Hand-over note, after a visit to a toy company that runs its own packing lines and sells under its own label.

They need a remote control humanoid toy robot that walks, sings and tells stories, for children playing on tables and hard floors. It arrives assembled; their line only fits cells and packs. They expect to sell 100,000 a year. It is a cheap toy, so cost comes right after safety.

What they ask:
- It fits a carton 340 mm high, 200 wide and 180 deep inside, arms down, and fills most of the height. Under 650 g with cells.
- On a smooth, level floor it walks forward and back, one metre in 40 s at most, with each foot lifting at least 5 mm. It stands unaided wherever it stops, also without power. No steering.
- It obeys their existing 38 kHz infrared handset (forward, back, stop). Seven functions, one a walking demonstration, also start from buttons on the robot. The face glows blue.
- 4.5 V from AA cells, 2 W when walking, an hour's play from a set.
- The arms swing as it walks. A child may pose arms and head at any moment, or hold a leg, and nothing breaks.
- It survives 67 N down on the head, 30 N sideways on a foot, 30 N on a button, a 15 N pull at the elbow and a 0.45 N m twist of the head.
- Toy safety rules apply. Gaps that move between limbs and body stay under 5 mm or over 12 mm. The cells sit behind a fastener that needs a tool and cannot get lost.

Our works has a toolroom, presses, turning, moulding and hand assembly. Regular suppliers cover castings, sintered parts, springs, rubber, wire forming, cold forming, plating, circuit boards and printing.

---

**Standing on one foot**

The hard line in the brief is that it stands wherever it stops, also without power. While it walks, one foot is nearly always in the air, so the other must hold the weight alone, with no help from a controller.

I can lean the body over the standing foot, or bring the foot under the body. The foot's inner edge is 24 mm from the middle, so leaning means shifting the whole robot at least that far at every step, with a second motion to drive. Plain soles that cross the middle would land on each other. So each foot gets three flat prongs that reach 18.5 mm past the middle. The lifted foot's prongs pass over the standing ones and come down between them. Rubber pads under the front and rear prongs sit 10.5 mm past the middle. That is the sideways margin, enough for a level floor and no more.

**One crank for both legs**

Two motors would need two gear trains and sensors to keep step. One crankshaft with opposed pins keeps step by itself. Each leg hangs on a pin of 4.5 mm throw, and its top is hinged to a slider 48.5 mm higher. The foot rises 2 × 4.5 = 9 mm. The leg slants by asin(4.5/48.5) = 5.3°, which moves the ankle, 162 mm below the slider's pivot, 15 mm each way. One turn carries the robot 60 mm.

A foot fixed to that leg would tip 5.3°. Over its 124 mm that is 11 mm from toe to heel, more than the lift. A levelling bar from slider to foot therefore makes a parallelogram with the leg. Bar and leg carrier are both glass-filled nylon, so they swell alike.

The mass budget is 450 g. With alkaline cells it may come out as high as 560 g, so I size for 5.5 N. Lifting that takes 5.5 N × 4.5 mm = 25 mN m. A size 130 motor gives about 1 mN m at 3,500 rpm. Four spur stages (8:32, 10:30, 10:28, 10:30) make 100.8 to 1, and at 60% efficiency that is 60 mN m at 35 rpm. A single worm at perhaps 35% would leave 35 mN m, too little above the need. The gears are acetal and nylon in turn; the three between motor and crankshaft run on 2 mm steel axles.

The last wheel drives the shaft through a sprung face clutch. Its spring has a rate of 1.25 N/mm and is compressed 5.6 mm, so it pushes with 7 N. On 45° flanks at 4.2 mm radius that makes 29 mN m before friction, and with it the clutch slips near 50 mN m: twice the need, less than the motor gives. As friction decides this, the slip torque is to be measured. It sits between gear and shaft, so the cranks stay opposed when it slips.

The shaft is cold-formed steel, 4 mm across. With both feet down and 67 N on the head, each crank loads it with 36 N × 4.5 mm = 163 mN m, in opposite senses. An acetal shaft of that size would twist more than 10°; steel twists a fraction of one.

**What a child does to it**

A sideways pull of 30 N on a foot bends the leg about the crank pin. Shells alone would carry that through seams and screw bosses, so a moulded carrier runs from slider to ankle, with all three eyes in one piece. It is a channel at the hip and a 4 mm plate lower down. One of its tightest sections is where a screw well passes through: 30 N × 62 mm / 25 mm³ = 75 MPa. The same pull presses on the slider with 30 × 133.5/48.5 = 83 N, and pulls the crank outward with 113 N. A flange on the crank, behind the gearbox wall, takes that.

A push on the head normally makes the clutch slip, and the body settles until both feet stand. With a crank pin at bottom dead centre it has no lever to do so, and one foot takes 73 N. Each padded prong then carries up to 30 N at 35 mm from its root, about 35 MPa. That is close to what ABS stands.

The arms are rocked by links from the sliders, about 15° each way. Each upper arm grips its hub through a squeezed O-ring and slips all round, so posing it cannot force the linkage. Elbows and neck have O-rings too, with stops at 0 and 60° and at 30° each way.

**Chest, head and wiring**

Three AA cells go in the back of the chest. In the legs they would lower the centre of mass, but the links fill that space and the leads would flex at every step. As it is, no lead enters a limb. Two go up the 13 mm bore of the neck, and the neck's stops limit their twist to 30° each way.

Seven keys press one silicone mat on a key board. The infrared receiver stands in an opal disc between them. The main board holds the voice, the motor bridge and five sockets of 2, 3, 4, 5 and 10 poles, so no plug fits another's socket. If something jams the gears, the controller stops the motor after 0.3 s. If a leg is held, the clutch clicks until the command ends.

**Tools and assembly**

At this volume steel moulds pay, and nearly everything is injection moulded. Shells are ABS with 1.5 mm walls, drawn from a seam down the limb; where mould steel shuts on steel along the pull, as at the outer edges of the torso's leg slots, the edges lean 3.5°. Limb shells need left and right cavities. Cranks, hubs, retainers, straps, hip caps, arm links and elbow links are shaped to serve both sides. Contacts are stamped, pads die cut, the mat pressed.

The gearbox is loaded in its right half and closed, then sliders and legs are hung on it. The torso's back goes on, the arms are strapped into it, and the key lead is plugged in: it is 125 mm long, so the front can still lie 95 mm away. Front and head close last, so the buyer's line only adds the cells and their door. Fifty-nine tapping screws, all 2.6 mm across, hold it together. The hip caps are cemented, so the crank screws cannot be reached again.

**Against the brief**

- Carton: met. At most 305 mm high, 181 wide and 154 deep in full stride, against 340, 200 and 180.
- Mass: 450 g as budgeted and 560 g at the heavy end, against 650 g. Not shown until the masses of the modelled parts are added up.
- Speed: met on paper, 60 mm × 35 rpm, a metre in 29 s without slip, against 40 s. Slip and tired cells will slow it; to be timed.
- Foot lift: 9 mm; link play may take an estimated 3.3 mm, leaving 5.7. To be tested.
- Standing unaided: 10.5 mm of margin sideways on a level floor; to be tested, also with arms raised.
- Handset, seven buttons, blue face: provided; infrared range to be tested, and the handset's codes are still needed from the buyer.
- Power: 0.4 A × 4.5 V = 1.8 W for the motor, about 2 W walking. Singing as well would take 0.6 A, 2.7 W, which is over. So the controller must keep the voice silent while the motor runs, which costs the song on the march and has yet to be put to the buyer; the hour's play below is still reckoned at 0.6 A. Even the silent walk has nothing to spare under 2 W: its current is to be measured, with the face lit.
- An hour's play: 0.6 Ah from cells of about 2 Ah. Voltage sag to be tested.
- Arm swing, posing, a held leg: the arms swing 15° each way, and rings and clutch should slip before anything breaks; to be tested.
- Head push: 35 MPa in the prongs at dead centre, to be tested. This is the weakest spot; if the prongs crack or stay bent, their roots must be thicker.
- Foot: 75 to 80 MPa in the carrier and about 53 in the slider; to be tested.
- Button and elbow: to be tested.
- Head twist: 0.45 N m meets one corner of the neck's lug, on a lever of 8.3 mm, with 54 N; to be tested.
- Moving gaps: missed in at least one place. A shallow wedge in front of each thigh closes from about 12 to 3 mm. Carrier and bar wall up the gap behind it, but it needs the rod test on first mouldings. Before that, the front of the leg shells or the torso facing it must be reshaped, so that the wedge stays under 5 mm or over 12 mm through a whole turn of the crank. That shape has to be worked out, and may cost the links some room.
- Cells: met, with two hooks and a captive cross-recessed screw, whose 2.6 mm thread cannot drop out of the door's 2.1 mm hole.
- Other toy safety rules: not shown. Drops, pulls on glued caps and pads, loudness, and heat from a jammed motor or shorted cells are to be tested before release.
- Cost: not costed. The screw count is the first thing to attack.

**Not yet in the model that follows**

- The new shape at the thighs: it holds up the release, as a finger can be pinched there.
- The silent voice during walking: the supply is still laid out for both at once.

design.py (build123d, millimetres) builds the pieces and their assembly, and ends with product, the parts list, where each made piece names the folder of its shop programs. Its other words: bodies: what moves as one, the first standing still; joins: how the copies of a body hold; joints: a tree, each at 0 in the pose drawn; holds_by: the pair that keeps a setting, or hand, or load; stops: copies that meet at the end of a range; loops: pins that close a linkage; couples: gears, screws, belts and cables; cables: drawn only; order: each copy with the way it comes from, and how far; show: about six seconds of the product at work; yearly: how many are made in a year; spec: the ratings, loads, sizes and flows of such a product; drives: what moves each axis; tools: tool points with their payload. Part 1 of 3:

FILE: design.py
"""MAX, a walking toy robot. It faces -y and its left is +x; limbs are drawn for the left side, upright, and mirrored."""

import math
from functools import cache

from build123d import *


# Mouldings
WALL, DRAFT, PLAY = 1.5, 1.0, 0.25
SHUT = 3.5  # windows that lie along the pull lean so far, for steel that shuts on steel there
CORNER_R, ROOT_R, FOOT_ROOT_R = 0.75, 0.4, 0.6  # inside radii between walls, and at the roots of bosses and ribs
GATE_FLAT = 0.5  # a rim that sits in a recess has a flat for its gate's stub
SKIRT = 1.5  # each half is lofted from this far beyond its parting
FAR = 400

# Tapping screws 2.6 in cored bosses
PILOT, SCREW_HOLE, POST_D, WELL_D, WELL_WALL, WELL_FLOOR, SPIGOT = 2.05, 2.9, 5.2, 5.6, 1.2, 1.6, 1
PEG_D, EYE_D, EYE_R, STUD_D, WASHER_D = 5.0, 5.25, 4, 7.5, 8
CLOSE_EYE, SNUG = 5.15, 0.05  # eyes and slots that keep the sole level; the end play on the side that the weight loads

# Walking linkage. The feet lift 9 and step 30; their prongs pass 4.9 apart, of which the links' play takes 3.3 at most
SHOULDER_Z, PIVOT_Z, CRANK_Z, HIP_Z, ANKLE_Z, THROW = 226.5, 192, 143.5, 142, 30, 4.5
GUIDE = PIVOT_Z - CRANK_Z
STRIDE, PHASE = math.degrees(math.asin(THROW / GUIDE)), 58  # the legs' slant in mid stride, and the crank's turn past it
BAR_Y, BAR_DROP, BAR_T, BAR_EYE, BAR_LOW_X, BAR_JOG = 19, 15, 3, 8.2, 39.3, (129, 146)
BAR_TOP, BAR_FOOT = (BAR_Y, PIVOT_Z - BAR_DROP), (BAR_Y, ANKLE_Z - BAR_DROP)
BAR = [(17, 180), (8.6, 171.5, 3), (8.6, 139, 10), (5.5, 128, 10), (0.3, 112, 10), (0.3, 95, 10), (8.5, 74, 10), (8, 44, 10), (6, 34, 10), (6, 19, 6), (18, 11.5),
       (20, 18.5), (13.8, 22, 2), (13.8, 34, 10), (17, 46, 10), (17, 74, 10), (7.8, 94, 10), (7.8, 110, 10), (11.4, 126, 10), (14.6, 137, 10), (16, 146, 10), (19.6, 156, 10), (19.6, 171, 3), (21.5, 177)]
LINK_X, LINK_T, LINK_PEG, LEVER = 29.3, 2.5, (-10, 186), 17  # the arm link
ARM_LINK = math.dist(LINK_PEG, (-LEVER, SHOULDER_Z))
SLIDER_X, SLIDER_GUIDES, SLOT_SPARE = 22.7, (173.5, 205), 0.7
SLIDER_PLATE = [(-14.5, 181, 3), (-4, 173), (4, 172.8), (23.2, 172.8, 4), (23.2, 181.2, 4), (14, 182.3, 3), (4, 197), (4, 199), (-4, 199), (-14.5, 190.5, 3)]
CARRIER_X, CARRIER_T, CARRIER_LOW_X, CARRIER_JOG, CARRIER_RIB, CARRIER_RIB_END = 28.2, 4, 34.8, (105, 136), 2.3, (154, 159.3)
CARRIER_SCREWS, CARRIER_SEAT, CRANK_PLAY = [(-5, 101.5), (6, 62)], 0.5, 0.15  # the leg shell's posts sink so deep into the carrier; its end play on the crank pin
CARRIER_CHAMFER = 1.5  # on its outer front edge, which swings into the waist's round corner
CARRIER = [(-5.3, 197.5, 5), (-5.3, 180.5, 6), (-9.3, 173, 4), (-9.3, 152, 4), (-6.8, 147, 5), (-6.8, 136, 10), (-5.7, 126, 10), (-5.7, 116, 4), (-12, 108, 5), (-12, 97, 10), (-7.5, 86, 10), (-7.5, 64, 4), (2, 59, 3), (2, 49, 6), (-4.2, 36, 6), (-4.2, 25.8, 4),
           (4.2, 25.8, 4), (4.2, 33, 6), (11, 48, 10), (11, 79, 10), (8.2, 92, 10), (8.2, 121, 6), (4.3, 127, 5), (4.3, 132, 10), (6.8, 140, 6), (6.8, 180.5, 10), (5.3, 188, 10), (5.3, 197.5, 5)]
PIN_D, PIN_L, PIN_X, ANKLE_X = 3, 35, 28.5, (30.8, 61.2)

# Gearbox, 100.8 to 1. The centres are nominal and the backlash comes off the teeth, so the contact ratio is 1.05 or more with all running play taken up
SHIFT, BACKLASH = 0.35, 0.05
STAGES, MODULES = [(8, 32), (10, 30), (10, 28), (10, 30)], (0.5, 0.6, 0.6, 0.6)
WHEEL_X, WHEEL_T = (14.5, 11.2, 7.9, 1.9), 2.7
AXIS_Z = [CRANK_Z + sum(m * sum(teeth) / 2 for m, teeth in zip(MODULES[k:], STAGES[k:])) for k in range(5)]  # motor, three axles, crankshaft
AXLE_D, AXLE_L, SHAFT_D, SHAFT_FLAT, SHAFT_L, KNURL = 2, 40, 4, 1.5, 47, (2.9, 4)  # the crankshaft has one flat, this far from its axis, and a knurled end for each crank
CASE_X, CASE_WALL, CASE_TOP = 21, 1.5, 209.3
CASE = [(-12, 132.3, 10), (15.6, 132.3, 6), (15.6, 177, 3), (12, 183, 3), (12, CASE_TOP, 3), (-12, CASE_TOP, 3)]  # the leads pass behind its stepped back
CASE_SCREWS, CASE_EAR, EAR_Y = [(11.3, 151.3), (11.3, 172.2), (-7.7, 205)], (12, 212.3), (4, 6)
CRANK_D, CRANK_FLANGE, CRANK_HUB, CRANK_HUB_X, CRANK_SPIGOT, CRANK_STUD, TRUNNION_D, TRUNNION_X = 16, 17.6, 8.4, 13, (6.3, 11), 6.5, 19.4, 25.5
MOTOR_X, MOTOR_SIZE, MOTOR_BOSS, MOTOR_CAP, MOTOR_SHAFT = 9.6, (20.1, 15.1, 25), (6.15, 1.7), (9.9, 2.3), (38, 9.4)  # size 130, outline FA-130: can, front and rear boss, shaft and its front end
PINION_HUB = (4.6, 11.8)  # across, and where it ends
DOG_X, DOG_D, DOG_SLEEVE, DOG_SPACER, DOG_TEETH, DOG_RISE = 5.3, 11, 6.3, 5.8, 6, 1.4
DOG_PLAY = 0.15  # the output gear still turns and slides on the dog's sleeve once the nylon has swollen
CLUTCH_SPRING, CLUTCH_FREE = (8, 0.7, WHEEL_X[3] + CRANK_HUB_X), 20.5  # outside, wire, fitted length; with 7 N it slips at 50 mN m, twice what lifts the body

# Bodies are rows of (station, from, to across the parting, from, to along the pull, fullness of each half).
# Torso: stations z, across x, pulled along y
CHEST = [(183.6, -26.5, 26.5, -24.5, 18, 5, 4), (186, -29.3, 29.3, -26.8, 20, 5, 4), (192, -34.5, 34.5, -30.3, 24.5, 4.8, 4), (198, -39.8, 39.8, -32.4, 29, 4.5, 4.5), (204, -45, 45, -33.4, 31, 4.5, 4.5), (210, -48, 48, -33.6, 31, 4.5, 4.5), (218, -47, 47, -33.4, 31, 4.2, 4.5),
         (228, -45.5, 45.5, -32.2, 30.5, 4, 4.5), (237, -44.3, 44.3, -28, 28.5, 3.6, 4.5), (243, -43.2, 43.2, -22.5, 23.5, 3.3, 4), (247, -39.5, 39.5, -16, 17, 3, 3), (249.3, -32, 32, -11, 12, 2.8, 2.8), (250.6, -23, 23, -7, 8, 2.6, 2.6)]
RIBCAGE = [(183, -40.5, 40.5, -22.3, 29.7, 7.5, 6), (185, -42, 42, -23.3, 30.4, 7.5, 6), (192, -42.6, 42.6, -24.6, 30.4, 7.5, 6), (199, -43.2, 43.2, -25, 28.5, 6.5, 5), (206, -43, 43, -25, 26, 5, 4.5), (213, -42, 42, -24, 24, 4, 4)]
WAIST = [(165.5, -34.8, 34.8, -19, 28.7, 6, 14), (176, -36.2, 36.2, -19.4, 28.7, 6, 14), (189, -37.8, 37.8, -20, 28, 6, 8)]
PELVIS = [(127.8, -21, 21, -5, 11, 4, 4), (129.3, -24, 24, -9.5, 18.5, 5, 5), (133, -25, 25, -13.8, 24.7, 6, 6), (139, -25, 25, -16.3, 27.4, 6, 6), (149, -25, 25, -17.3, 27.8, 6, 6), (158, -27.3, 27.3, -17.3, 27.8, 7, 6), (171, -27.3, 27.3, -17.3, 27.8, 7, 6)]
GUSSET, GUSSET_Y = [(24, 157), (27, 157), (30.3, 166.3), (24, 166.3)], -16.3  # the pelvis flares out to the waist in front of each thigh
KEEL = [(123.5, -3.5, 3.5, -3, 11, 2.2, 2.6), (125, -6.8, 6.8, -6.5, 15, 2.2, 2.6), (129, -9.3, 9.3, -10.5, 19.5, 2.2, 2.4), (135, -10, 10, -11, 20, 2.2, 2.2)]
GROIN = [(121.8, -4.5, 4.5, -6, 0, 2.3, 2), (123.6, -8.8, 8.8, -12, 0, 2.3, 2), (128, -11.8, 11.8, -17.5, 0, 2.5, 2), (135, -12.6, 12.6, -22.3, 0, 3, 2), (146, -12.8, 12.8, -25.7, 0, 3.4, 2), (158, -12.8, 12.8, -26.4, 0, 3.6, 2), (167, -10.5, 10.5, -26, 0, 3.6, 2), (176, -9, 9, -23.5, 0, 3.6, 2)]
SHIELD = [(-7.5, 166, 2.5), (7.5, 166, 2.5), (14.5, 177.5, 2.5), (7, 182.4, 2.5), (0, 179, 1.5), (-7, 182.4, 2.5), (-14.5, 177.5, 2.5)]
ABDOMEN = [(0, 112), (17.5, 112), (22, 163.8), (26, 164.3, 0.5), (26.6, 182.6, 0.5), (0, 182.6)]
ABDOMEN_RIBS = [[(24, 180.5), (22, 181.5), (10.5, 169.5), (12, 168)], [(16.5, 172.5), (18, 173.5), (24, 166.5), (22.5, 165.5)]]
ABDOMEN_SCREWS = [(0, 161), (0, 151)]
SHOULDER_R, SHOULDER_X = 18.5, 50
NECK_Z, NECK_D, NECK_RING, NECK_POST, NECK_FLANGE, NECK_RING_Z, NECK_LUG = 251, 30, 35.5, 16, 21.5, 253.3, (1.5, 10.5)
NECK_SEAT = 20.4  # the head turns on this step; its gates lie outside it, 0.8 clear of the torso
TORSO_SCREWS = [((33, 241.5), 1), ((-33, 241.5), 1), ((37.5, 206), -7), ((-37.5, 206), -7), ((0, 128), 8)]  # place, and y where the bosses meet
LEG_SLOT, SLOT_ENDS = (27.5, 33.3, 168.3), {-1: (-12.6, 159.4), 1: (21.5, 166)}  # x from, to and top at the parting; y and lowest z of each end. The carrier and the levelling bar fill it
COLLAR = [(0, 235), (12, 235.5, 4), (25.5, 246, 4), (26.5, 262), (0, 262)]
COLLAR_DISH = [(0, 239.2), (8.5, 239.5, 2), (11, 243.5, 2), (21.5, 248, 3), (22, 264), (0, 264)]
KEY_PANEL, KEY_PANEL_DEPTH = [(0, 231.6), (16, 231.4, 16), (28.8, 220, 16), (29.3, 200.5, 1), (0, 200.5)], 0.5
KEYS = {"centre": [(-6.4, 219.7), (6.4, 219.7), (6.4, 229), (-6.4, 229)], "upper": [(9.2, 220.4), (15.9, 216.6), (22.3, 222.6), (17, 226.9), (9.2, 229)],
        "side": [(17.4, 214.1), (18.2, 206.7), (26.1, 205.8), (26.7, 212.6), (24.6, 219.9)], "lower": [(16.8, 204.1), (13.1, 195.2), (19.9, 191.6), (24.9, 202.9)]}
KEY_FACE = {"centre": (-34.5, 0, 0.12), "upper": (-34.5, 0.04, 0.1), "side": (-34.5, 0.08, 0), "lower": (-33, 0.06, -0.35)}  # y at the middle, slope along x and z
KEY_TRAVEL, DECK_Y, KEY_FLANGE, MAT_T, DOME_H, PILL = 0.5, -25.5, 1.0, 1.0, 3.0, (3, 0.5)
DISC_Z, DISC_D, DISC_Y, BEZEL_D, BEZEL_Y = 205, 16.4, -40.5, 22, -35.5
GAP, GAP_Y = [(0, 180), (15.5, 180), (10.6, 188, 6)], -23.5  # recess between the chest's lower lobes

# Back of the torso
BAY_X, BAY_H, BAY_Z, BAY_FLOOR, BACK_Y, DOOR_T = 28.5, 23.2, 212.5, 16.5, 33, 1.5  # three AA cells, IEC R6
DOOR = [(0, 188), (29.8, 188, 1), (29.8, 237, 1), (4.5, 237, 1), (4.5, 244.5, 3), (0, 244.5)]
PACK = [(0, 184.2), (31.7, 184.2, 2.5), (31.7, 238.9, 2.5), (6.6, 238.9, 1), (6.6, 246.5, 4.5), (0, 246.5)]
HOOK_X, HOOK_W, HOOK_Z, GATE_POCKET = 15, 7, 186.4, (5, 0.6)  # the pocket in the rebate takes the stub of the door's gate
CELL_PITCH, CELL_D, CELL_L, CONTACT_T, CONTACT_SIZE, TAB_W, TAB_BEND, TAG_HOLE = 15.5, 14.3, 50.3, 0.5, (13, 11), 3.4, (0.5, 60), (-4, 1)
CELL_Y, CELL_X = BAY_FLOOR + 7.3, BAY_X - CONTACT_T
CELL_SPRING, CELL_SPRING_FREE = (4.8, 0.5, 2 * CELL_X - CELL_L), 9
SPEAKER_HOLE, SPEAKER_RINGS = 1.8, [(4.5, 6), (9, 12)]
DOOR_SCREW_Z, DOOR_HOLE, DOOR_POST_Y, SWITCH_Z, SWITCH, SWITCH_THROW = 239.2, 2.1, 24.5, 175, (11.6, 5.8, 5.2), 3
SPEAKER_Z, SPEAKER_D, SPEAKER_T, CLAMP_Y, CLAMP_T, CLAMP_SCREWS = 152, 29, 5, 19.5, 1.5, [(17.5, 161), (-17.5, 161)]
BOARD_T, MAIN_BOARD, MAIN_Y, MAIN_Z, MAIN_SCREWS = 1.2, (50, 27), 8.6, 230, [(-21.5, 230), (21.5, 230)]
SOCKETS = {"supply": (17, 220), "motor": (-9, 220), "speaker": (-17, 220), "keys": (-1.5, 240), "lamp": (16.5, 240)}  # the middle of each lead in its JST ZH socket
SOCKET_PITCH, SPARE_POLES = 1.5, {"supply": (1, 2), "motor": (1, 0), "speaker": (2, 0)}  # empty poles before and after the lead's: no two plugs have the same number, so none fits another's socket
KEY_SOCKET, LAMP_SOCKET = (0, 219.5), (0, 283)
RECEIVER, RECEIVER_Y, RECEIVER_PINS = (6, 3.9, 7), -37.2, [(2.54 * k, DISC_Z - 5) for k in (-1, 0, 1)]  # its body, and y of its face
FUSE, FUSE_AT, FUSE_PITCH = (7, 3), (24, 13.15, 219.3), 5
KEY_BOARD_SCREWS = [(0, 233.2), (10.3, 212), (-10.3, 212)]
KEY_BOARD = [(0, 189), (24, 189, 2), (26.3, 204, 4), (26.3, 217, 4), (20, 228.5, 4), (4.5, 231, 2), (4.5, 238, 2), (0, 238)]
KEY_MAT = [(0, 215.1), (13.4, 215.1, 3), (13.4, 192.5, 1), (24, 192.5, 2), (26.8, 204, 4), (27.3, 217, 4), (20, 228.5, 4), (0, 230)]
KEY_BOARD_Y = DECK_Y + KEY_FLANGE + DOME_H

# Head: stations z, across x, pulled along y
HELMET = [(254.5, -14, 14, -18, 14, 2.3, 2.2), (257.5, -17.8, 17.8, -21.3, 17.3, 2.4, 2.2), (263, -20.3, 20.3, -23.2, 20, 2.5, 2.2), (272, -21.3, 21.3, -24.2, 22, 2.6, 2.2), (281, -21.3, 21.3, -24.2, 22.3, 2.6, 2.2),
          (288, -19.8, 19.8, -22.3, 20.8, 2.5, 2.2), (293, -16.4, 16.4, -18.3, 17.3, 2.3, 2.2), (296.3, -11.5, 11.5, -12.8, 12, 2.2, 2.2), (297.8, -5.5, 5.5, -6, 6, 2.2, 2.2)]
CREST = [(290, -7.8, 7.8, -14, 15, 6, 6), (294, -7.8, 7.8, -16.3, 19, 6, 6), (297.5, -7.7, 7.7, -17, 16.5, 6, 6), (299.3, -7.3, 7.3, -14, 12, 6, 6), (300.3, -5.5, 5.5, -7, 6, 5, 5)]
BROW, BROW_RISE = [(0, 286), (12.3, 286), (10.8, 303), (0, 303)], 0.5  # a raised band from the visor over the crown
EAR_Z, EAR_R, EAR_X, EAR_FIN = 269.5, 9, 25.3, [(15, 273), (23.7, 273), (22, 290.5, 2), (15, 290.5)]
JAW = [(253.8, -16, 16, -5, 9, 3, 3), (256, -19, 19, -6.5, 11, 3, 3), (261, -21.6, 21.6, -7.5, 12, 3, 3), (268, -22.5, 22.5, -7, 10, 3, 3)]
CHIN = [(-5.3, 255.2, 2), (5.3, 255.2, 2), (4, 263.8, 2.2), (-4, 263.8, 2.2)]
VISOR = [(0, 286.3), (2.6, 286.3, 3), (6, 288.6, 2), (17, 284, 3), (14.3, 268, 6), (0, 267, 40)]
VISOR_LAND = [(-21, 267.5), (-16.6, 271.5, 6), (-13.9, 279.8, 10), (-12.1, 284, 1.5), (-18, 286.8)]  # seen from the side: the cheeks end in a land of 0.6 at the window, not in a feather edge
EYES = [(0, 279.8), (3.9, 279.8, 1), (7.3, 283.2, 1), (14.5, 284.6, 0.4), (6.2, 277.8, 2), (0, 278.2)]
GLOW, LENS_BACK, VISOR_PEGS, LENS_POSTS = 1.2, -10, [(7, 272.5), (-7, 272.5)], [(12.5, 277), (-12.5, 277)]
LAMP_BOARD, LAMP_Z, LAMP_SCREW, LAMP_Y, HEAD_SCREWS = (18, 21), 276.5, (0, 273), -9, [((0, 293), 1), ((0, 261), -5)]
NECK_TURN, NECK_SWING = 10, 30

# Arm: stations z, across y, pulled along x. The forearm and hand hang from the elbow at z = 0.
ELBOW, ELBOW_X, ELBOW_R, ELBOW_W, ELBOW_BEND, ELBOW_RANGE = (1, 200), 73, 12, 23, 48, (0, 60)
ARM_SEAM = [(180, ELBOW_X), (205, ELBOW_X), (265, 48)]
PAULDRON = [(213.5, -16, 16.5, 55.5, 84, 4, 2.8), (216, -17.3, 17.5, 55, 83.6, 4, 2.8), (226, -18.5, 18.5, 53.3, 80, 4.5, 2.7), (234, -16.8, 16.8, 52.2, 76, 4.5, 2.6), (240, -13, 13, 51.8, 71.5, 4.5, 2.6), (243.5, -8.5, 8.5, 51.8, 67, 4, 2.6), (245.2, -4.5, 4.5, 52, 62.5, 3, 2.6)]
FIN = [(238, -13.5, 13.5, 51, 62.5, 5, 5), (244, -12.3, 12.3, 50.7, 61.3, 5, 5), (249.5, -8.5, 8.5, 50.6, 58.8, 5, 5), (252.3, -5.5, 5.5, 50.8, 57.3, 4, 4)]
BICEPS = [(203, -11.5, 12, 63.5, 82.5, 3, 3), (207, -12.3, 13, 62.3, 82.6, 3.4, 3.4), (213, -12.3, 13, 61.7, 81.3, 3.4, 3.4), (220, -12, 12.5, 60, 78, 3.4, 3.4)]
ARM_BOSS_D, ARM_BOSS_X, ARM_FLOOR_X, ARM_SCREW = 23, 50.6, 53.6, (0, 241.5)
SHOULDER_DISH = (18.5, 0.4)  # across and deep
HUB_D, JOURNAL_D, HUB_X, HUB_STEP_X, HUB_END_X, HUB_RIB_X = 18, 15, 26.6, 48, 50.3, 32.3
ARM_PIVOT, ARM_PIVOT_X, ARM_KEY, RETAINER = 7, 55.1, (5, 1.3), (11, 2.8)  # the hub's spigot, its end across flats and long, and the retainer on it
STRAP_W, STRAP_T, STRAP_SCREW, STRAP_Y = 6.6, 1.6, (42, 213.1), 5
STRAP_X = STRAP_SCREW[0] - STRAP_W / 2  # the screw is in the strap's middle, so one strap fits both sides
ELBOW_PIVOT, ELBOW_SOCKET, ELBOW_SEAT = 6, 0.5, 69.4
SHOULDER_RING = 10
CORD, SQUEEZED = 1.5, 1.2  # ISO 3601 O-rings with silicone grease give the friction
FOREARM = [(-52, -15.3, 15.3, 60, 88.8, 3, 3), (-50, -16.3, 16.3, 59, 89.8, 3, 3), (-36, -17, 17, 58, 90.3, 3, 3), (-22, -16.8, 16.8, 57.2, 90, 3, 3), (-15, -15.8, 15.8, 57.8, 89, 2.9, 2.9), (-11.5, -14.5, 14.5, 59, 87.5, 2.9, 2.9), (-10, -13, 13, 60.3, 86, 2.9, 2.9)]
CUFF = [(-54, -12.7, 12.7, 62.4, 86.3, 2.8, 2.8), (-52.5, -13.8, 13.8, 61.4, 87.3, 2.8, 2.8), (-47, -14.2, 14.2, 61, 87.7, 2.8, 2.8)]
FOREARM_SCREW, LINK_PEG_Z, HAND_PEG_Z, TANG_X, TANG_T, TANG_W, TANG_R = -30, -18.5, -45, 71, 4, 8, 5
PALM = [(-70, -7.5, 13, 74, 85, 3, 3), (-66, -8.5, 14.5, 72.5, 86.5, 3.5, 3.5), (-61.5, -8.9, 14.2, 68.5, 86.5, 3.5, 3.5), (-57, -10.8, 13, 65, 86, 3, 3), (-53, -11, 12, 65, 85, 3, 3)]
WRIST_Z = -54.4
FINGER = [(-87, 63, 67.5, 2.2), (-85.5, 62.3, 72, 3.4), (-82, 63, 78.3, 4), (-78, 68, 83.5, 4.2), (-73, 73, 86.5, 4.2), (-68, 74, 87.3, 4.2), (-63, 73.5, 85.5, 4)]  # station, x from, to, half the width
FINGER_Y, KNUCKLES = (-4.9, 3, 10.9), [(86.4, -70), (82.7, -77.8), (76.8, -82.2)]
THUMB = [(-76.5, -14, -11, 62.3, 65.3, 2.3, 2.3), (-74.5, -15.3, -10.3, 61.3, 66.8, 2.3, 2.3), (-68, -15.6, -10.2, 61.2, 69.3, 2.4, 2.4), (-62, -15, -9.9, 62.7, 78, 2.6, 2.6), (-57.5, -13.8, -7, 64.5, 81, 2.6, 2.6), (-53.3, -12.3, -4, 66, 82, 2.6, 2.6)]  # it stands 1.1 from the first finger, so the parting can lean between them
FINGER_CORE = [(-83.8, 72), (-81, 76.4), (-77, 81.4), (-72.5, 84.1), (-68, 84.7), (-65, 84)]  # station and floor of the coring
THUMB_CORE = [(-73.5, 65.3, -12.8), (-68, 67.2, -12.9), (-62, 74, -12.3), (-57, 78, -10.9)]
HAND_SEAM = [(-92, 61.5), (-87, 65.2), (-82, 70.6), (-78, 75.7), (-73, 79.7), (-66, 80), (-57, 75), (-54, 73), (-35, 73)]
THUMB_SEAM = [(-92, 63.7), (-74.5, 64), (-68, 65.2), (-62, 73), (-57, 75), (-54, 73), (-35, 73)]

# Leg: stations z, across y, pulled along x
LEG_SEAM = [(-20, 46.7), (180, 37.5)]
LEG = [(21, -11, 17, 32.2, 60, 3, 3), (31, -12, 18.5, 31.8, 60.6, 3, 3), (36, -13.5, 20, 29.2, 62, 2.9, 2.9), (41, -16.5, 22, 26.5, 64, 2.8, 2.8), (48, -22, 25, 23.2, 66, 2.6, 2.6), (60, -28.5, 28, 21, 68, 2.4, 2.4), (72, -31, 27, 20, 67.5, 2.4, 2.4),
       (82, -30, 21.5, 21.5, 64, 2.5, 2.5), (91, -27, 14.5, 24.5, 58.5, 2.8, 2.8), (101, -26, 11.5, 25.8, 57, 3, 3), (114, -27, 12.5, 26, 57, 3.2, 2.8), (126, -25.5, 15.5, 26.1, 57, 3.6, 2.6), (135, -23, 18.5, 26.1, 53.5, 4, 2.4),
       (143, -20.6, 19.8, 26.1, 47.5, 4, 2.4), (150, -18, 18, 26.1, 43.3, 4, 2.4), (156, -14.4, 14.4, 27.7, 42.2, 4, 2.4), (160, -8.9, 8.9, 28.8, 41.8, 4, 2.4), (161.8, -4.5, 4.5, 29.8, 41.5, 4, 2.4)]
KNEE_GUARD = [(86, -27, -10, 36, 47, 2.3, 2.3), (88.5, -32, -8, 30.5, 52.5, 2.3, 2.3), (94, -35.5, -6, 26, 56.5, 2.3, 2.3), (101, -36.7, -6, 24, 58.4, 2.3, 2.3), (107, -35.3, -6, 24.2, 58.2, 2.3, 2.3), (110.6, -32, -8, 25, 57.5, 2.3, 2.3)]
KNEE_LIP = [(82.5, -28.5, -14, 36, 47.5, 2.3, 2.3), (84.5, -31.8, -9, 30.5, 53, 2.3, 2.3), (88, -31, -6, 27, 56, 2.3, 2.3), (94, -30, -6, 26.5, 56.5, 2.3, 2.3)]
HIP_R, HIP_X, HIP_SLANT, KNEE, KNEE_R, KNEE_X = 19.2, 57.3, 7, (-10, 101.5), 13.5, (19.7, 61.7)
SHIN_WINDOW = [(-50, 76), (-21, 63.7, 1.5), (-16.5, 55, 6), (-7.5, 38, 4), (-6, 25.5, 3), (40, 25.5), (40, 0), (-50, 0)]
SHIN_COVER = [(-45, 76.5), (-17, 64.7, 3), (-13, 55, 6), (-5.3, 38.5, 1), (-6, 36.5), (-45, 34.1)]
HIP_SLOT, HIP_LIP_X = [(-10.2, 149, 1), (-4.2, 149, 1), (-4.2, 139.4, 3), (26, 139.4), (26, 170), (-10.2, 170)], 35.6  # way for the links; the hip's crown rises beside the waist, not under it
HIP_CAP, HIP_WELL = (23, 1.25), 8.6  # the cap covers the well of the crank's screw
THIGH_PANEL = [(0, 111), (12.7, 111.4, 0.5), (12.7, 113.8, 0.5), (7.7, 114.8, 2), (7.3, 126.2, 2), (0, 126.6)]
THIGH_ZONE, THIGH_BACK, THIGH_FLANGE, SHIN_ZONE, SHIN_KEY = (100, 138), -17, 1.4, (24, 82), 8.5  # reach of the trim pieces behind the shell
LEG_SCREWS = [((-11.5, 144), -1), ((-10.5, 119), -1), ((1, 72), 4), ((-3, 54), 3)]  # place, and how far from the seam the bosses meet

# Foot: stations y, then height, x from, to and fullness; pulled along x
SOLE_Z, PAD_T, PRONG_PAD, PRONG_PAD_X = 0.45, 0.5, (7, 1), -10.5  # rubber pads
INSTEP = [(-34, 15, 27.5, 68, 4, 3), (-29.5, 24, 25.6, 72.5, 4.5, 3), (-24, 34, 25.2, 73.3, 5, 3.2), (-19, 42, 25.2, 73.5, 5, 3.2), (-14, 43.5, 25.2, 73.5, 5, 3.2), (0, 40.5, 25.2, 73.5, 5, 3.2), (20, 38, 25.2, 73.5, 5, 3.2), (28, 32, 25.2, 73, 5, 3), (37, 20, 26, 71, 4.5, 3), (44, 12, 28, 66, 4, 3)]
TOE_CAP = [(-59, 4.2, 30, 53, 3.5, 2), (-57, 7.5, 25.5, 61, 3.5, 2.1), (-52, 13, 24.5, 70.5, 3.5, 2.2), (-44, 19, 24.4, 78.3, 3.5, 2.2), (-35, 23.3, 24.4, 82.4, 3.5, 2.2), (-29, 25, 24.4, 83, 3.5, 2.2), (-21, 21, 25.8, 80, 3.5, 2.2), (-13, 13, 28.5, 70, 3.5, 2)]
HEEL_CAP = [(20, 14, 28.5, 69, 3.5, 2.6), (29, 22.5, 25.8, 77.5, 3.5, 2.7), (42, 22, 24.4, 81, 3.5, 2.7), (55, 14.5, 24.5, 77.5, 3.5, 2.5), (62, 7.5, 25.5, 66, 3.5, 2.2), (64.5, 4.2, 30, 54, 3.5, 2)]
PRONG_Y, PRONG_TIP, PRONG_W, PRONG_TOP, PRONG_RIB = (-51, 4, 56.5), -18.5, (16, 10), (4.3, 3.3), 7
ANKLE_MOUTH, MOUTH_Z, MOUTH_FLARE = (28.4, 63.2, -19.3, 22.4, 10.5), (33, 60), 13
INSTEP_BANDS = [[(-26, 38.5), (-4, 21, 1), (6, 21, 1), (6, 50), (-26, 50)], [(-36, 30.5), (-36, 27), (-24, 20, 0.5), (-19.5, 20, 0.5), (-27, 30.5)]]
FOOT_ROOM = (-55.5, 61)  # toe and heel are solid beyond this
TOE_GROOVE = (2.8, 0.55, -30.5)  # width, depth, end
FOOT_SCREWS, FOOT_MEET, PAD_X, PADS, PAD_SIZE, PAD_R = [(-33, 11), (38, 10.5)], 56, 37, (-36, 42), (14, 26), 4


# Forms that the pieces are built from


def spot(axes, *values):
    """The point with these values on the axes named."""
    named = dict(zip(axes, values))
    return Vector(named["x"], named["y"], named["z"])


def across(axis):
    return "xyz".replace(axis, "") + axis


def along(line, s):
    """The value at s on a line of (station, value) points."""
    if not isinstance(line, list):
        return line
    (a, p), (b, q) = next((pair for pair in zip(line, line[1:]) if s <= pair[1][0]), line[-2:])
    return p + (q - p) * (s - a) / (b - a)


def spread(rows, count):
    """Rows at even steps, on curves that pass through the given ones without overshoot."""
    steps = [math.hypot(b[0] - a[0], max(abs(v - u) for u, v in zip(a[1:5], b[1:5]))) for a, b in zip(rows, rows[1:])]
    rates = [[(v - u) / h for u, v in zip(a, b)] for a, b, h in zip(rows, rows[1:], steps)]
    slopes = [rates[0], *([2 * p * q / (p + q) if p * q > 0 else 0 for p, q in zip(a, b)] for a, b in zip(rates, rates[1:])), rates[-1]]
    out = []
    for i in range(count):
        s, k = i * sum(steps) / (count - 1), 0
        while k < len(steps) - 1 and s > steps[k]:
            s, k = s - steps[k], k + 1
        t, h = s / steps[k], steps[k]
        out.append([(1 + 2 * t) * (1 - t) ** 2 * a + t * (1 - t) ** 2 * h * p + t * t * (3 - 2 * t) * b + t * t * (t - 1) * h * q for a, b, p, q in zip(rows[k], rows[k + 1], slopes[k], slopes[k + 1])])
    return out


def shrunk(rows, inset):
    """The rows of the surface that lies inset inside theirs (outside, if negative)."""
    fine, out, way = spread(rows, 500), [], math.copysign(1, inset)
    first, last = fine[0][0] + inset, fine[-1][0] - inset
    for i in range(90):
        s = first + (last - first) * (1 - math.cos(math.pi * (i + 0.5) / 90)) / 2
        near = [(r, math.sqrt(inset**2 - (r[0] - s) ** 2)) for r in fine if abs(r[0] - s) < abs(inset)] or [(min(fine, key=lambda r: abs(r[0] - s)), abs(inset))]
        sizes = [sign * way * max(sign * way * r[k] + rise for r, rise in near) for k, sign in ((1, 1), (2, -1), (3, 1), (4, -1))]
        if sizes[1] - sizes[0] > 2:
            out.append([s, *sizes, *min(fine, key=lambda r: abs(r[0] - s))[5:]])
    return out


def arch(axes, s, u0, u1, base, crown, fullness, lean, tilt):
    """Half a section: a rounded arch from base to crown, 2 an ellipse and 8 nearly square, that leans in by its draft."""
    turns = [math.pi * k / 16 for k in (0, 0.4, *range(1, 16), 15.6, 16)]
    reach = [(abs(math.cos(t)) ** fullness + abs(math.sin(t)) ** fullness) ** (-1 / fullness) for t in turns]
    top, half, high = (2 + reach[8] * math.sin(turns[8])) / 3, (u1 - u0) / 2, crown - base
    lean = min(lean * abs(high), 0.5 * half)
    unit = [(r * math.cos(t), r * math.sin(t) / top) for r, t in zip(reach, turns)]
    points = [spot(axes, s + tilt * high * v, u0 + half + (half - lean * v) * u, base + high * v) for u, v in unit]
    return Edge.make_bspline(points, [0] * 3 + list(range(17)) + [16] * 3, 3)


def skin(rows, axes, side, seam=0, inset=0):
    """The smooth solid through rows: the half on that side of the seam, with draft on its flanks and ends, or for side 0 both halves."""
    rows = spread(shrunk(rows, inset) if inset else rows, min(12 + 2 * len(rows), 34))
    slope, wires = math.tan(math.radians(1.3 * DRAFT)), []
    for k, (s, u0, u1, w0, w1, n0, n1) in enumerate(rows):
        a, b = rows[max(k - 1, 0)], rows[min(k + 1, len(rows) - 1)]
        lean = slope * min(math.hypot(1, max(abs(b[1] - a[1]), abs(b[2] - a[2])) / max(b[0] - a[0], 0.01)), 2.5)
        tilt, base = slope * (rows[0][0] + rows[-1][0] - 2 * s) / (rows[-1][0] - rows[0][0]), along(seam, s) - side * (SKIRT + max(inset, 0) / 4)
        if side:
            rim = arch(axes, s, u0, u1, base, w1 if side > 0 else w0, n1 if side > 0 else n0, lean, tilt * side)
            wires.append(Wire([rim, Edge.make_line(rim @ 1, rim @ 0)]))
        else:
            wires.append(Wire([arch(axes, s, u0, u1, base, w1, n1, lean, tilt), arch(axes, s, u0, u1, base, w0, n0, lean, tilt)]))
    return Solid(Shell([Face(face.outer_wire()) if face.is_planar else face for face in Solid.make_loft(wires).faces()]))  # flat faces are true planes


def both(half):
    """An outline from its half with x >= 0."""
    return half + [(-p[0], *p[1:]) for p in half[::-1] if p[0]]


def moved(points, du=0, dv=0, flip=1):
    return [(flip * p[0] + du, p[1] + dv, *p[2:]) for p in points]


def oblong(u0, u1, v0, v1, r=0):
    return [(u0, v0, r), (u1, v0, r), (u1, v1, r), (u0, v1, r)]


def contour(points, place, grow=0):
    """A closed wire through corners (u, v, radius), grown outward; place puts (u, v) in space."""
    flat = [Vector(p[0], p[1]) for p in points]
    turn = math.copysign(1, sum(a.cross(b).Z for a, b in zip(flat, flat[1:] + flat[:1])))
    runs = []
    for a, b, c, p in zip(flat[-1:] + flat, flat, flat[1:] + flat[:1], points):
        into, out = (b - a).normalized(), (c - b).normalized()
        mitre = Vector(into.Y + out.Y, -into.X - out.X) * (turn / (1 + into.dot(out)))
        corner, bend = b + mitre * grow, math.atan2(into.cross(out).Z, into.dot(out))
        if len(p) > 2 and p[2]:
            r = max(p[2] + grow * math.copysign(1, bend * turn), 0.15)
            leg = r * abs(math.tan(bend / 2))
            runs.append([corner - into * leg, corner + (out - into).normalized() * r * (1 / math.cos(bend / 2) - 1), corner + out * leg])
        else:
            runs.append([corner])
    runs, edges = [[place(v.X, v.Y) for v in run] for run in runs], []
    for run, after in zip(runs, runs[1:] + runs[:1]):
        edges += [Edge.make_three_point_arc(*run)] if len(run) > 1 else []
        edges += [Edge.make_line(run[-1], after[0])] if (run[-1] - after[0]).length > 1e-5 else []
    return Wire(edges)


def tiers(points, axis, levels):
    """A solid through one outline at levels (place on the axis, how far it is grown)."""
    return Solid.make_loft([contour(points, lambda u, v: spot(across(axis), u, v, w), grow) for w, grow in levels], ruled=True)


def prism(points, axis, start, end, grow=0, draft=DRAFT):
    """An outline drawn along the axis, narrowing by its draft (widening, if that is negative)."""
    if not draft:
        return Solid.extrude(Face(contour(points, lambda u, v: spot(across(axis), u, v, start), grow)), spot(across(axis), 0, 0, end - start))
    return tiers(points, axis, [(start, grow), (end, grow - abs(end - start) * math.tan(math.radians(draft)))])


def turned(profile, axis, at=(0, 0)):
    """A solid of revolution from (radius, place on the axis, corner radius)."""
    rim = Face(contour(profile, lambda r, w: spot(across(axis), at[0] + r * math.cos(0.7), at[1] + r * math.sin(0.7), w)))
    return Solid.revolve(rim, 360, Axis(spot(across(axis), *at, 0), spot(across(axis), 0, 0, 1)))


def peg(axis, at, d, start, end, draft=0.6, edge=0, lead=0):
    """A round peg or hole, d across at start, that narrows toward end; there its edge is rounded or has a lead-in."""
    r = d / 2 - abs(end - start) * math.tan(math.radians(draft))
    tip = [(r, end - math.copysign(lead, end - start)), (r - lead, end)] if lead else [(r, end, edge)]
    return turned([(0, start), (d / 2, start), *tip, (0, end)], axis, at)


def beyond(axes, seam, side, lift=0):
    """All that lies on that side of a parting."""
    line = seam if isinstance(seam, list) else [(0, seam), (1, seam)]
    line = [(-FAR, along(line, -FAR)), *line[1:-1], (FAR, along(line, FAR))]
    rim = [(s, w + lift) for s, w in line] + [(FAR, 3 * side * FAR), (-FAR, 3 * side * FAR)]
    return Solid.extrude(Face(contour(rim, lambda s, w: spot(axes, s, -FAR, w))), spot(axes, 0, 2 * FAR, 0))


def common(a, b):
    with BuildPart() as shared:
        add(a)
        add(b, mode=Mode.INTERSECT)
    return shared.part


def hand_of(part, hand):
    """The piece for the left side (1), or its mirror image for the right (-1)."""
    if hand > 0:
        return part
    with BuildPart() as right:
        add(part)
        mirror(about=Plane.YZ, mode=Mode.REPLACE)
    return right.part


def less(a, *tools):
    with BuildPart() as rest:
        add(a)
        add(tools, mode=Mode.SUBTRACT)
    return rest.part


def united(bodies):
    with BuildPart() as whole:
        for body in bodies:
            add(body)
    return whole.part


def post(axis, at, tip, side, length=45, d=POST_D, hole=PILOT):
    """A cored boss for a tapping screw, from its tip toward that side."""
    root, grow = tip + side * length, length * math.tan(math.radians(0.6))
    return turned([(hole / 2 + 0.3, tip), (d / 2 - 0.3, tip), (d / 2, tip + side * 0.3), (d / 2 + grow, root), (hole / 2 - grow, root), (hole / 2, tip + side * 0.3)], axis, at)


def stud(axis, at, root, shoulder, tip, d=STUD_D):
    """A cored pivot peg on a shoulder."""
    way, grow = math.copysign(1, tip - root), abs(shoulder - root) * math.tan(math.radians(0.6))
    return turned([(PILOT / 2 - abs(tip - root) * math.tan(math.radians(0.6)), root), (d / 2 + grow, root), (d / 2, shoulder), (PEG_D / 2, shoulder), (PEG_D / 2 - 0.03, tip - way * 0.3), (PEG_D / 2 - 0.3, tip), (PILOT / 2, tip)], axis, at)


def well(axis, at, meet, side, spigot=SPIGOT):
    """The tube in which a screw's head sinks; the other half's post bears on it at meet."""
    return peg(axis, at, WELL_D + 2 * WELL_WALL, meet - side * (spigot - 0.1 * bool(spigot)), meet + side * 50, -0.6)


def well_hole(axis, at, meet, side, floor=WELL_FLOOR):
    seat, r = meet + side * floor, POST_D / 2 + 0.1
    return turned([(0, meet - side * 1.2), (r + 0.15, meet - side * 1.2), (r, meet), (SCREW_HOLE / 2, meet), (SCREW_HOLE / 2, seat), (WELL_D / 2, seat), (WELL_D / 2 + 0.52, seat + side * 50), (0, seat + side * 50)], axis, at)


def screw_slot(at, side, y0, y1):
    """The way for a screw along y in a piece that is drawn along x: open toward that side."""
    (x, z), r = at, SCREW_HOLE / 2
    return prism([(side * (x - r), z - r, r - 0.05), (side * (x + 6), z - r - 0.15), (side * (x + 6), z + r + 0.15), (side * (x - r), z + r, r - 0.05)], "y", y0, y1, draft=0)


def floored(room):
    """A half room that stands along z, with the corner between its wall and its floor rounded."""
    with BuildPart() as rounded:
        add(room)
        fillet(rounded.faces().filter_by(GeomType.PLANE).sort_by(Axis.Z)[0].edges().sort_by(SortBy.LENGTH)[-1], CORNER_R)
    return rounded.part


def coved(room, half, features, r=ROOT_R):
    """A room less the bosses and ribs that stand on its walls, with their roots rounded. Pilot holes keep their flat floors."""
    with BuildPart() as rest:
        add(room)
        add(united(features), mode=Mode.SUBTRACT)
        roots = [root for root in Wire.combine(rest.edges(Select.NEW)) if root.length > math.pi * SCREW_HOLE and half.is_inside(root.center())]
        fillet([edge for root in roots for edge in root.edges()], r)
    return rest.part


def hollowed(bodies, room, half, inside=(), proud=(), rounded=()):
    """A half shell: its bodies on one side of the parting, less their room. inside: bosses and ribs that stand in the room; proud: those that reach past the parting; rounded: those with a radius at the root."""
    room, plain = coved(room, half, rounded) if rounded else room, [feature for feature in (*inside, *proud) if feature not in rounded]
    with BuildPart() as shell:
        add(bodies)
        add(half, mode=Mode.INTERSECT)
        add(less(room, *plain) if plain else room, mode=Mode.SUBTRACT)
        add([less(feature, half) for feature in proud])
    return shell.part


def swung(points, angle, centre=(0, 0)):
    """Points (y, z) turned about +x and moved to a centre."""
    c, s = math.cos(math.radians(angle)), math.sin(math.radians(angle))
    return [(centre[0] + y * c - z * s, centre[1] + y * s + z * c) for y, z in points]


# The outer bodies of each shell; with an inset they give its room. side: -1 the front or inner half, 1 the back or outer half.


def drafted(side, half, inset, z0=0, z1=FAR):
    """The room between two side planes that lean in from y = 0."""
    return prism(oblong(inset - half, half - inset, z0 + inset, z1 - inset), "y", -side * 3, side * 60, 0.07, 1.3 * DRAFT)


@cache
def torso_bodies(side, inset=0):
    x, r = SHOULDER_X + 1, SHOULDER_R - inset
    shoulders = common(turned([(0, -x), (r, -x), (r, x), (0, x)], "x", (0, SHOULDER_Z)), drafted(side, SHOULDER_X, inset))
    ring = turned([(0, 243), (NECK_RING / 2 - inset, 243), (NECK_RING / 2 - inset - 0.4, NECK_Z - 0.7 - inset, 0.8), (0, NECK_Z + 0.2 - inset)], "z")
    pack = [prism(both([(0, 234), (PACK[4][0], 234), *PACK[4:]] if inset else PACK), "y", 12, BACK_Y - inset, 0.37 - inset)] if side > 0 else []
    return [*(skin(rows, "zxy", side, 0, inset) for rows in (CHEST, RIBCAGE, WAIST, PELVIS, KEEL)), shoulders, ring, *pack]


@cache
def abdomen_bodies(inset=0):
    lining = -1.5 + inset
    return [skin(WAIST, "zxy", -1, 0, lining), skin(PELVIS, "zxy", -1, 0, lining), skin(GROIN, "zxy", -1, 0, inset), tiers(SHIELD, "y", [(-18, 0.3 - inset), (-24.5 + inset / 2, -inset), (-27.5 + inset, -1.4 - inset)])]


@cache
def head_bodies(side, inset=0):
    x, r, neck = EAR_X - inset, EAR_R - inset, NECK_D / 2 - inset
    ears = turned([(0, -x), (0.5, -x), (r - 1.2, 1 - x, 2), (r + 0.6, -17), (r + 0.6, 17), (r - 1.2, x - 1, 2), (0.5, x), (0, x)], "x", (0, EAR_Z))
    collar = turned([(0, NECK_Z + inset), (2, NECK_Z + inset), (neck - 0.3, NECK_Z + 0.45 + inset), (neck, 260), (0, 260)], "z")
    chin = [tiers(CHIN, "y", [(-12, 0.3 - inset), (-23.6 + inset, -inset), (-24.4 + inset, -inset - 0.35)])] if side < 0 else []
    return [*(skin(rows, "zxy", side, 0, inset) for rows in (HELMET, CREST, JAW)), ears, collar, *chin]


def disc(centre, r, seam, face, inset, edge=3):
    """A round housing from just beyond the seam to its face."""
    way = math.copysign(1, face - seam)
    return peg("x", centre, 2 * (r - inset), seam - way * (2.5 + inset / 4), face - way * inset, 1.2 * DRAFT, max(edge - inset, 0.5))


@cache
def upper_arm_bodies(side, inset=0):
    elbow = disc(ELBOW, ELBOW_R, ELBOW_X, ELBOW_X + side * ELBOW_W / 2, inset, 4.5)
    boss = [peg("x", (0, SHOULDER_Z), ARM_BOSS_D - 2 * inset, 59, ARM_BOSS_X + (ARM_FLOOR_X - ARM_BOSS_X) * inset / WALL, DRAFT, 0.8)] if side < 0 else []
    return [*(skin(rows, "zyx", side, ARM_SEAM, inset) for rows in (PAULDRON, BICEPS)), skin(FIN, "zyx", side, ARM_SEAM, inset * 0.9), elbow, *boss]


@cache
def forearm_bodies(side, inset=0):
    return [skin(rows, "zyx", side, ELBOW_X, inset) for rows in (FOREARM, CUFF)]


@cache
def hand_bodies():
    fingers = [skin([(s, y - w, y + w, x0, x1, 3, 3) for s, x0, x1, w in FINGER], "zyx", 0, HAND_SEAM) for y in FINGER_Y]
    return [skin(PALM, "zyx", 0, HAND_SEAM), *fingers, skin(THUMB, "zyx", 0, THUMB_SEAM)]


@cache
def leg_bodies(side, inset=0):
    bodies = [skin(LEG, "zyx", side, LEG_SEAM, inset), skin(KNEE_GUARD, "zyx", side, LEG_SEAM, inset), disc(KNEE, KNEE_R, along(LEG_SEAM, KNEE[1]), KNEE_X[side > 0], inset, 3.5)]
    if side < 0:
        return bodies
    with BuildPart() as hip:
        add(disc((0, HIP_Z), HIP_R, along(LEG_SEAM, HIP_Z), HIP_X + 8, inset))
        split(bisect_by=Plane((HIP_X - inset, 0, HIP_Z), z_dir=(math.cos(math.radians(HIP_SLANT)), 0, math.sin(math.radians(HIP_SLANT)))), keep=Keep.BOTTOM)
        fillet(hip.faces().sort_by(Axis.X)[-1].edges(), 3 - inset)
    return [*bodies, hip.part]


@cache
def foot_bodies(side, inset=0, forms=None):
    return [skin([(y, -h, h, *rest) for y, h, *rest in (INSTEP, TOE_CAP, HEEL_CAP)[k]], "yzx", side, along(LEG_SEAM, ANKLE_Z), inset) for k in forms or range(3)]


def prong(y):
    root, (wide, slim), (thick, thin) = 27, PRONG_W, PRONG_TOP
    rows = [(PRONG_TIP, 3, thin - 0.5), (PRONG_TIP + 1.5, slim - 3.2, thin - 0.2), (PRONG_TIP + 6, slim, thin), (4, (wide + slim) / 2, (thick + thin) / 2), (root, wide, thick), (48, wide + 0.6, thick + 0.3)]
    return Solid.make_loft([Wire([rim := arch("xyz", x, y - w / 2, y + w / 2, -1, top, 4, 0, 0), Edge.make_line(rim @ 1, rim @ 0)]) for x, w, top, *_ in spread([(*r, 0, 0) for r in rows], 30)])


def above_sole(side, inset=0):
    """All above the sole, which rises from the seam by its draft"""
    seam, rise = along(LEG_SEAM, 0), math.tan(math.radians(0.6 * DRAFT))
    return prism([(seam - side * 10, SOLE_Z + inset - 10 * rise), (seam + side * 100, SOLE_Z + inset + 100 * rise), (seam + side * 100, 80), (seam - side * 10, 80)], "y", -100, 100, draft=0)


# Arms. Each shell's openings come in two lists, those that open toward the parting and those that open outward


def upper_arm_screws():
    """Place of each, and x where its well ends."""
    return [(ARM_SCREW, along(ARM_SEAM, ARM_SCREW[1]) - SPIGOT), (ELBOW, ELBOW_SEAT + WELL_FLOOR)]


def upper_arm_openings(side):
    edge, (low, high) = TANG_W / 2 + 0.05, ELBOW_RANGE
    fan = swung([(edge, -6), (edge, -18)], -low, ELBOW) + swung([(-edge, -18), (-edge, -6)], -high, ELBOW)
    slot = prism(fan, "x", ELBOW_X - side * 3, TANG_X - 0.3 if side < 0 else TANG_X + TANG_T + 0.3, draft=0)  # its ends stop the elbow
    return [slot], []

@cache
def make_upper_arm(side, hand=1):
    if hand < 0:
        return hand_of(make_upper_arm(side), hand)
    (top, top_meet), _ = upper_arm_screws()
    axis, ring_seat, r = (0, SHOULDER_Z), TANG_X + TANG_T + SQUEEZED, ELBOW_PIVOT / 2
    meet = ring_seat + ELBOW_SOCKET
    if side < 0:
        inside = [well("x", top, top_meet, side), well("x", ELBOW, TANG_X - 0.02, side, 0), peg("x", axis, RETAINER[0], ARM_PIVOT_X, ARM_BOSS_X, -0.6)]
        inside += [prism(swung([p[:2] for p in oblong(3.4, ELBOW_R, -0.55, 0.55)], turn, ELBOW), "x", TANG_X - 0.5, 60, draft=-0.55) for turn in (0, 180, 240, 300)]  # webs that brace the pivot
        proud = [peg("x", ELBOW, ELBOW_PIVOT, TANG_X - 1, meet, lead=0.3)]  # the link and the friction ring are put on this pivot before the arm is closed
    else:
        inside = [turned([(r + 0.3, ring_seat), (r + CORD + 0.3, ring_seat), (r + CORD + 0.5, 95), (PILOT / 2 - 0.2, 95), (PILOT / 2, meet), (r + 0.08, meet)], "x", ELBOW)]
        proud = [post("x", top, top_meet, side)]
    pauldron, biceps, fin, *housings = upper_arm_bodies(side, WALL)
    room = united([floored(pauldron), biceps, floored(fin), *housings])
    with BuildPart() as arm:
        add(hollowed(upper_arm_bodies(side), room, beyond("zyx", ARM_SEAM, side), proud=proud, rounded=inside))
        add(upper_arm_openings(side)[0], mode=Mode.SUBTRACT)
        if side < 0:
            add([well_hole("x", top, top_meet, side), well_hole("x", ELBOW, meet, side, meet - ELBOW_SEAT)], mode=Mode.SUBTRACT)
            # Bore for the hub's spigot and seat of the friction ring. The arm slips all round, so no hand can force the linkage
            add([peg("x", axis, ARM_PIVOT + PLAY, ARM_BOSS_X - 1, ARM_PIVOT_X + 0.4, 0), peg("x", axis, 13.8, ARM_BOSS_X - 1, HUB_END_X + SQUEEZED, 3)], mode=Mode.SUBTRACT)
        else:
            add(less(peg("x", axis, SHOULDER_DISH[0], 70, 90, -3), skin(PAULDRON, "zyx", side, ARM_SEAM, SHOULDER_DISH[1])), mode=Mode.SUBTRACT)
    return arm.part


def forearm_openings(side):
    mouth = prism(oblong(-7.7, 7.7, -13.3, -8), "x", ELBOW_X - side * 3, ELBOW_X + side * (ELBOW_W / 2 - 0.4), draft=SHUT)
    wrist = prism(oblong(-TANG_R - 0.1, TANG_R + 0.1, -58, -50), "x", ELBOW_X - side * 3, TANG_X - 0.1 if side < 0 else TANG_X + TANG_T + 0.1, draft=0)
    return [mouth, wrist], []


@cache
def make_forearm(side, hand=1):
    if hand < 0:
        return hand_of(make_forearm(side), hand)
    screw, pegs = (0, FOREARM_SCREW), [(0, LINK_PEG_Z), (0, HAND_PEG_Z)]
    if side < 0:
        webs = [prism(moved(oblong(2, 20, z - 0.55, z + 0.55), flip=way), "x", TANG_X - 0.1, 55, draft=-0.55) for _, z in pegs for way in (1, -1)]  # they brace the pegs
        inside, proud = [well("x", screw, TANG_X, side, 0), *webs], [post("x", at, TANG_X + TANG_T + 2.5, side) for at in pegs]
    else:
        sockets = [post("x", at, TANG_X + TANG_T + 0.1, side, 25, POST_D + 2.8, POST_D + 0.25) for at in pegs]  # they hold the pegs' tips
        webs = [prism(moved(oblong(r, 20, z - 0.55, z + 0.55), flip=way), "x", TANG_X + TANG_T + 0.6, 92, draft=-0.55) for r, z in ((3.4, LINK_PEG_Z), (2, FOREARM_SCREW)) for way in (1, -1)]  # they take the link's leverage
        inside, proud = [post("x", screw, TANG_X + TANG_T, side), *sockets, *webs], []
    with BuildPart() as forearm:
        add(hollowed(forearm_bodies(side), united(map(floored, forearm_bodies(side, WALL))), beyond("zyx", ELBOW_X, side), proud=proud, rounded=inside + proud))
        add(forearm_openings(side)[0], mode=Mode.SUBTRACT)
        if side < 0:
            add(well_hole("x", screw, TANG_X, side), mode=Mode.SUBTRACT)
    return forearm.part


def make_elbow_link():
    with BuildPart() as link:
        with BuildSketch(Plane.YZ):
            Circle(TANG_R + 0.7)
            with Locations((0, FOREARM_SCREW / 2)):
                SlotCenterToCenter(-FOREARM_SCREW, TANG_W, rotation=90)
            with Locations((0, LINK_PEG_Z)):
                Circle(TANG_R)
                Circle(POST_D / 2 + 0.12, mode=Mode.SUBTRACT)
            Circle((ELBOW_PIVOT + PLAY) / 2, mode=Mode.SUBTRACT)
            with Locations((0, FOREARM_SCREW)):
                Circle(SCREW_HOLE / 2, mode=Mode.SUBTRACT)
        extrude(amount=TANG_T)
    return link.part


def hand_pockets():
    """Coring of the palm and the fingers from the inner side"""
    slots = [skin([(s, y - 2.2, y + 2.2, 0, x, 3, 3) for s, x in FINGER_CORE], "zyx", 1, 57) for y in FINGER_Y]
    palm = tiers(oblong(-7.8, 12.6, -66.5, -56.6, 2.5), "x", [(55, 0), (81, -0.6), (83.6, -2)])
    return [*slots, palm, skin([(s, y - 1, y + 1, 0, x, 3, 3) for s, x, y in THUMB_CORE], "zyx", 1, 57)]


@cache
def make_hand(hand=1):
    if hand < 0:
        return hand_of(make_hand(), hand)
    with BuildPart() as claw:
        add(united(hand_bodies()))
        add(prism([(ELBOW_X - 20, WRIST_Z - 0.5), (ELBOW_X, WRIST_Z), (ELBOW_X + 20, WRIST_Z - 0.5), (ELBOW_X, -40)], "y", -20, 20, draft=0), mode=Mode.SUBTRACT)
        add([*hand_pockets(), *(prism([(x, z), (x + 4, z + 1.3), (x + 4, z - 2.6)], "y", -20, 20, draft=0) for x, z in KNUCKLES)], mode=Mode.SUBTRACT)
        with BuildSketch(Plane.YZ.offset(TANG_X)):  # tang
            with Locations((0, HAND_PEG_Z)):
                Circle(TANG_R)
                Rectangle(2 * TANG_R, 11, align=(Align.CENTER, Align.MAX))
                Circle(POST_D / 2 + 0.12, mode=Mode.SUBTRACT)
        extrude(amount=TANG_T)
    return claw.part


def arm_key(grow=0):
    """The end of the hub's spigot, with two flats."""
    flats, long = ARM_KEY
    with BuildPart() as key:
        with BuildSketch(Plane.YZ.offset(ARM_PIVOT_X)):
            Circle(ARM_PIVOT / 2 - 0.2 + grow)
            Rectangle(2 * ARM_PIVOT, flats + 2 * grow, mode=Mode.INTERSECT)
        extrude(amount=long)
    return key.part


def make_shoulder_hub():
    plate, r, j, s, collar, end = LINK_X - PLAY, HUB_D / 2, JOURNAL_D / 2, ARM_PIVOT / 2, SHOULDER_RING / 2 - 0.05, ARM_PIVOT_X + ARM_KEY[1]
    with BuildPart() as hub:
        with BuildSketch(Plane.YZ.offset(HUB_X)):
            with Locations((-LEVER / 2, 0)):
                SlotCenterToCenter(LEVER, 8)
        extrude(amount=plate - HUB_X)
        add(turned([(0, HUB_X), (r, HUB_X), (r - 0.25, HUB_STEP_X), (j, HUB_STEP_X), (j, HUB_END_X), (collar, HUB_END_X), (collar, HUB_END_X + 0.6), (collar - 0.3, HUB_END_X + 0.9), (s, HUB_END_X + 0.9),
                    (s - 0.04, ARM_PIVOT_X - 0.3), (s - 0.15, ARM_PIVOT_X), (0, ARM_PIVOT_X)], "x"))  # the collar centres the friction ring
        add(arm_key())
        add(peg("x", (-LEVER, 0), PEG_D, plate, LINK_X + LINK_T + 0.1, 0, lead=0.3))
        add(turned([(0, HUB_X), (r - WALL, HUB_X), (r - WALL - 0.25, HUB_STEP_X - WALL), (j - WALL, HUB_STEP_X - WALL), (j - WALL, HUB_END_X - 1.6), (PILOT / 2, HUB_END_X - 1.6), (PILOT / 2, end), (0, end)], "x"), mode=Mode.SUBTRACT)
        add(peg("x", (-LEVER, 0), PILOT, HUB_X, LINK_X + LINK_T + 1, 0), mode=Mode.SUBTRACT)
    return hub.part


def make_arm_retainer():
    """Keyed to the hub and screwed hard against its end, it takes the arm's thrust and drag, so nothing turns under the screw's head"""
    d, thick = RETAINER
    with BuildPart() as retainer:
        add(peg("x", (0, 0), d, ARM_PIVOT_X, ARM_PIVOT_X + thick, DRAFT, 0.6))
        add([arm_key(0.05), peg("x", (0, 0), SCREW_HOLE, ARM_PIVOT_X, ARM_PIVOT_X + thick, 0)], mode=Mode.SUBTRACT)
    return retainer.part


def make_hub_strap():
    """It holds a shoulder hub, with its arm, in the back's bearings while the torso is open"""
    r, big, foot, x, z = HUB_D / 2 + 0.1, HUB_D / 2 + 0.1 + STRAP_T, STRAP_Y - STRAP_T, STRAP_SCREW[0] - STRAP_X, STRAP_SCREW[1] - SHOULDER_Z
    outline = [(STRAP_Y, z - 2.6), (foot, z - 2.6), (foot, -big), (-big, -big, big - 0.1), (-big, big, big - 0.1), (1, big), (1, r), (-r, r, r - 0.1), (-r, -r, r - 0.1), (STRAP_Y, -r, 1)]
    with BuildPart() as strap:
        add(prism(outline, "x", 0, STRAP_W, draft=0.6))
        add(screw_slot((x, z), 1, foot - 1, STRAP_Y + 1), mode=Mode.SUBTRACT)
    return strap.part


# Legs


def leg_screws():
    return [(at, along(LEG_SEAM, at[1]) + off) for at, off in LEG_SCREWS]


def thigh_outline():
    return moved(both(THIGH_PANEL), along(LEG_SEAM, 119))


def shin_key(grow=0):
    """A web on the lowest screw boss; it keeps the shin cover from turning"""
    (y, z), _ = LEG_SCREWS[3]
    return prism(oblong(y - SHIN_KEY, y - 3.4, z - 0.5, z + 0.5), "x", along(LEG_SEAM, z) - 0.2 + 2 * grow, 15, grow, -0.6 * (not grow))


def under_hip_face(depth):
    """The plane that lies so deep under the hip disc's slanted face."""
    return [(0, HIP_X - depth + HIP_Z * math.tan(math.radians(HIP_SLANT))), (HIP_Z, HIP_X - depth)]


def hip_recess(grow=0):
    d, deep = HIP_CAP
    return common(peg("x", (0, HIP_Z), d + 2 * grow + 0.1, HIP_X - 5, HIP_X + 5, -DRAFT), beyond("zyx", under_hip_face(deep + grow), 1))


def make_hip_cap():
    (d, thick), r = HIP_CAP, HIP_WELL / 2 + 0.12
    with BuildPart() as cap:
        add(common(peg("x", (0, HIP_Z), d, HIP_X - 5, HIP_X + 5, 0), beyond("zyx", under_hip_face(thick), 1)))
        add(turned([(r - 1.1, HIP_X - 0.7), (r - 1.05, HIP_X - 4.5), (r - 0.35, HIP_X - 4.5), (r - 0.04, HIP_X - 4.1), (r, HIP_X - 0.7)], "x", (0, CRANK_Z)))  # it is cemented into the screw's well
        add([beyond("zyx", under_hip_face(0), 1), beyond("xyz", HIP_Z - d / 2 + GATE_FLAT, -1)], mode=Mode.SUBTRACT)
    return cap.part


def leg_openings(side):
    seam = along(LEG_SEAM, 50)
    panel = prism(thigh_outline(), "y", -15, -40, 0.35)
    shin = prism(SHIN_WINDOW, "x", seam - side * 4, seam + side * 40, draft=-0.7 * DRAFT)
    if side < 0:
        return [panel], [shin, prism(HIP_SLOT, "x", along(LEG_SEAM, HIP_Z) + 3, 15, draft=-0.7 * DRAFT)]
    return [panel], [shin, hip_recess(), peg("x", (0, CRANK_Z), HIP_WELL, CARRIER_LOW_X + CARRIER_T - 0.5, HIP_X + 2, -0.6)]
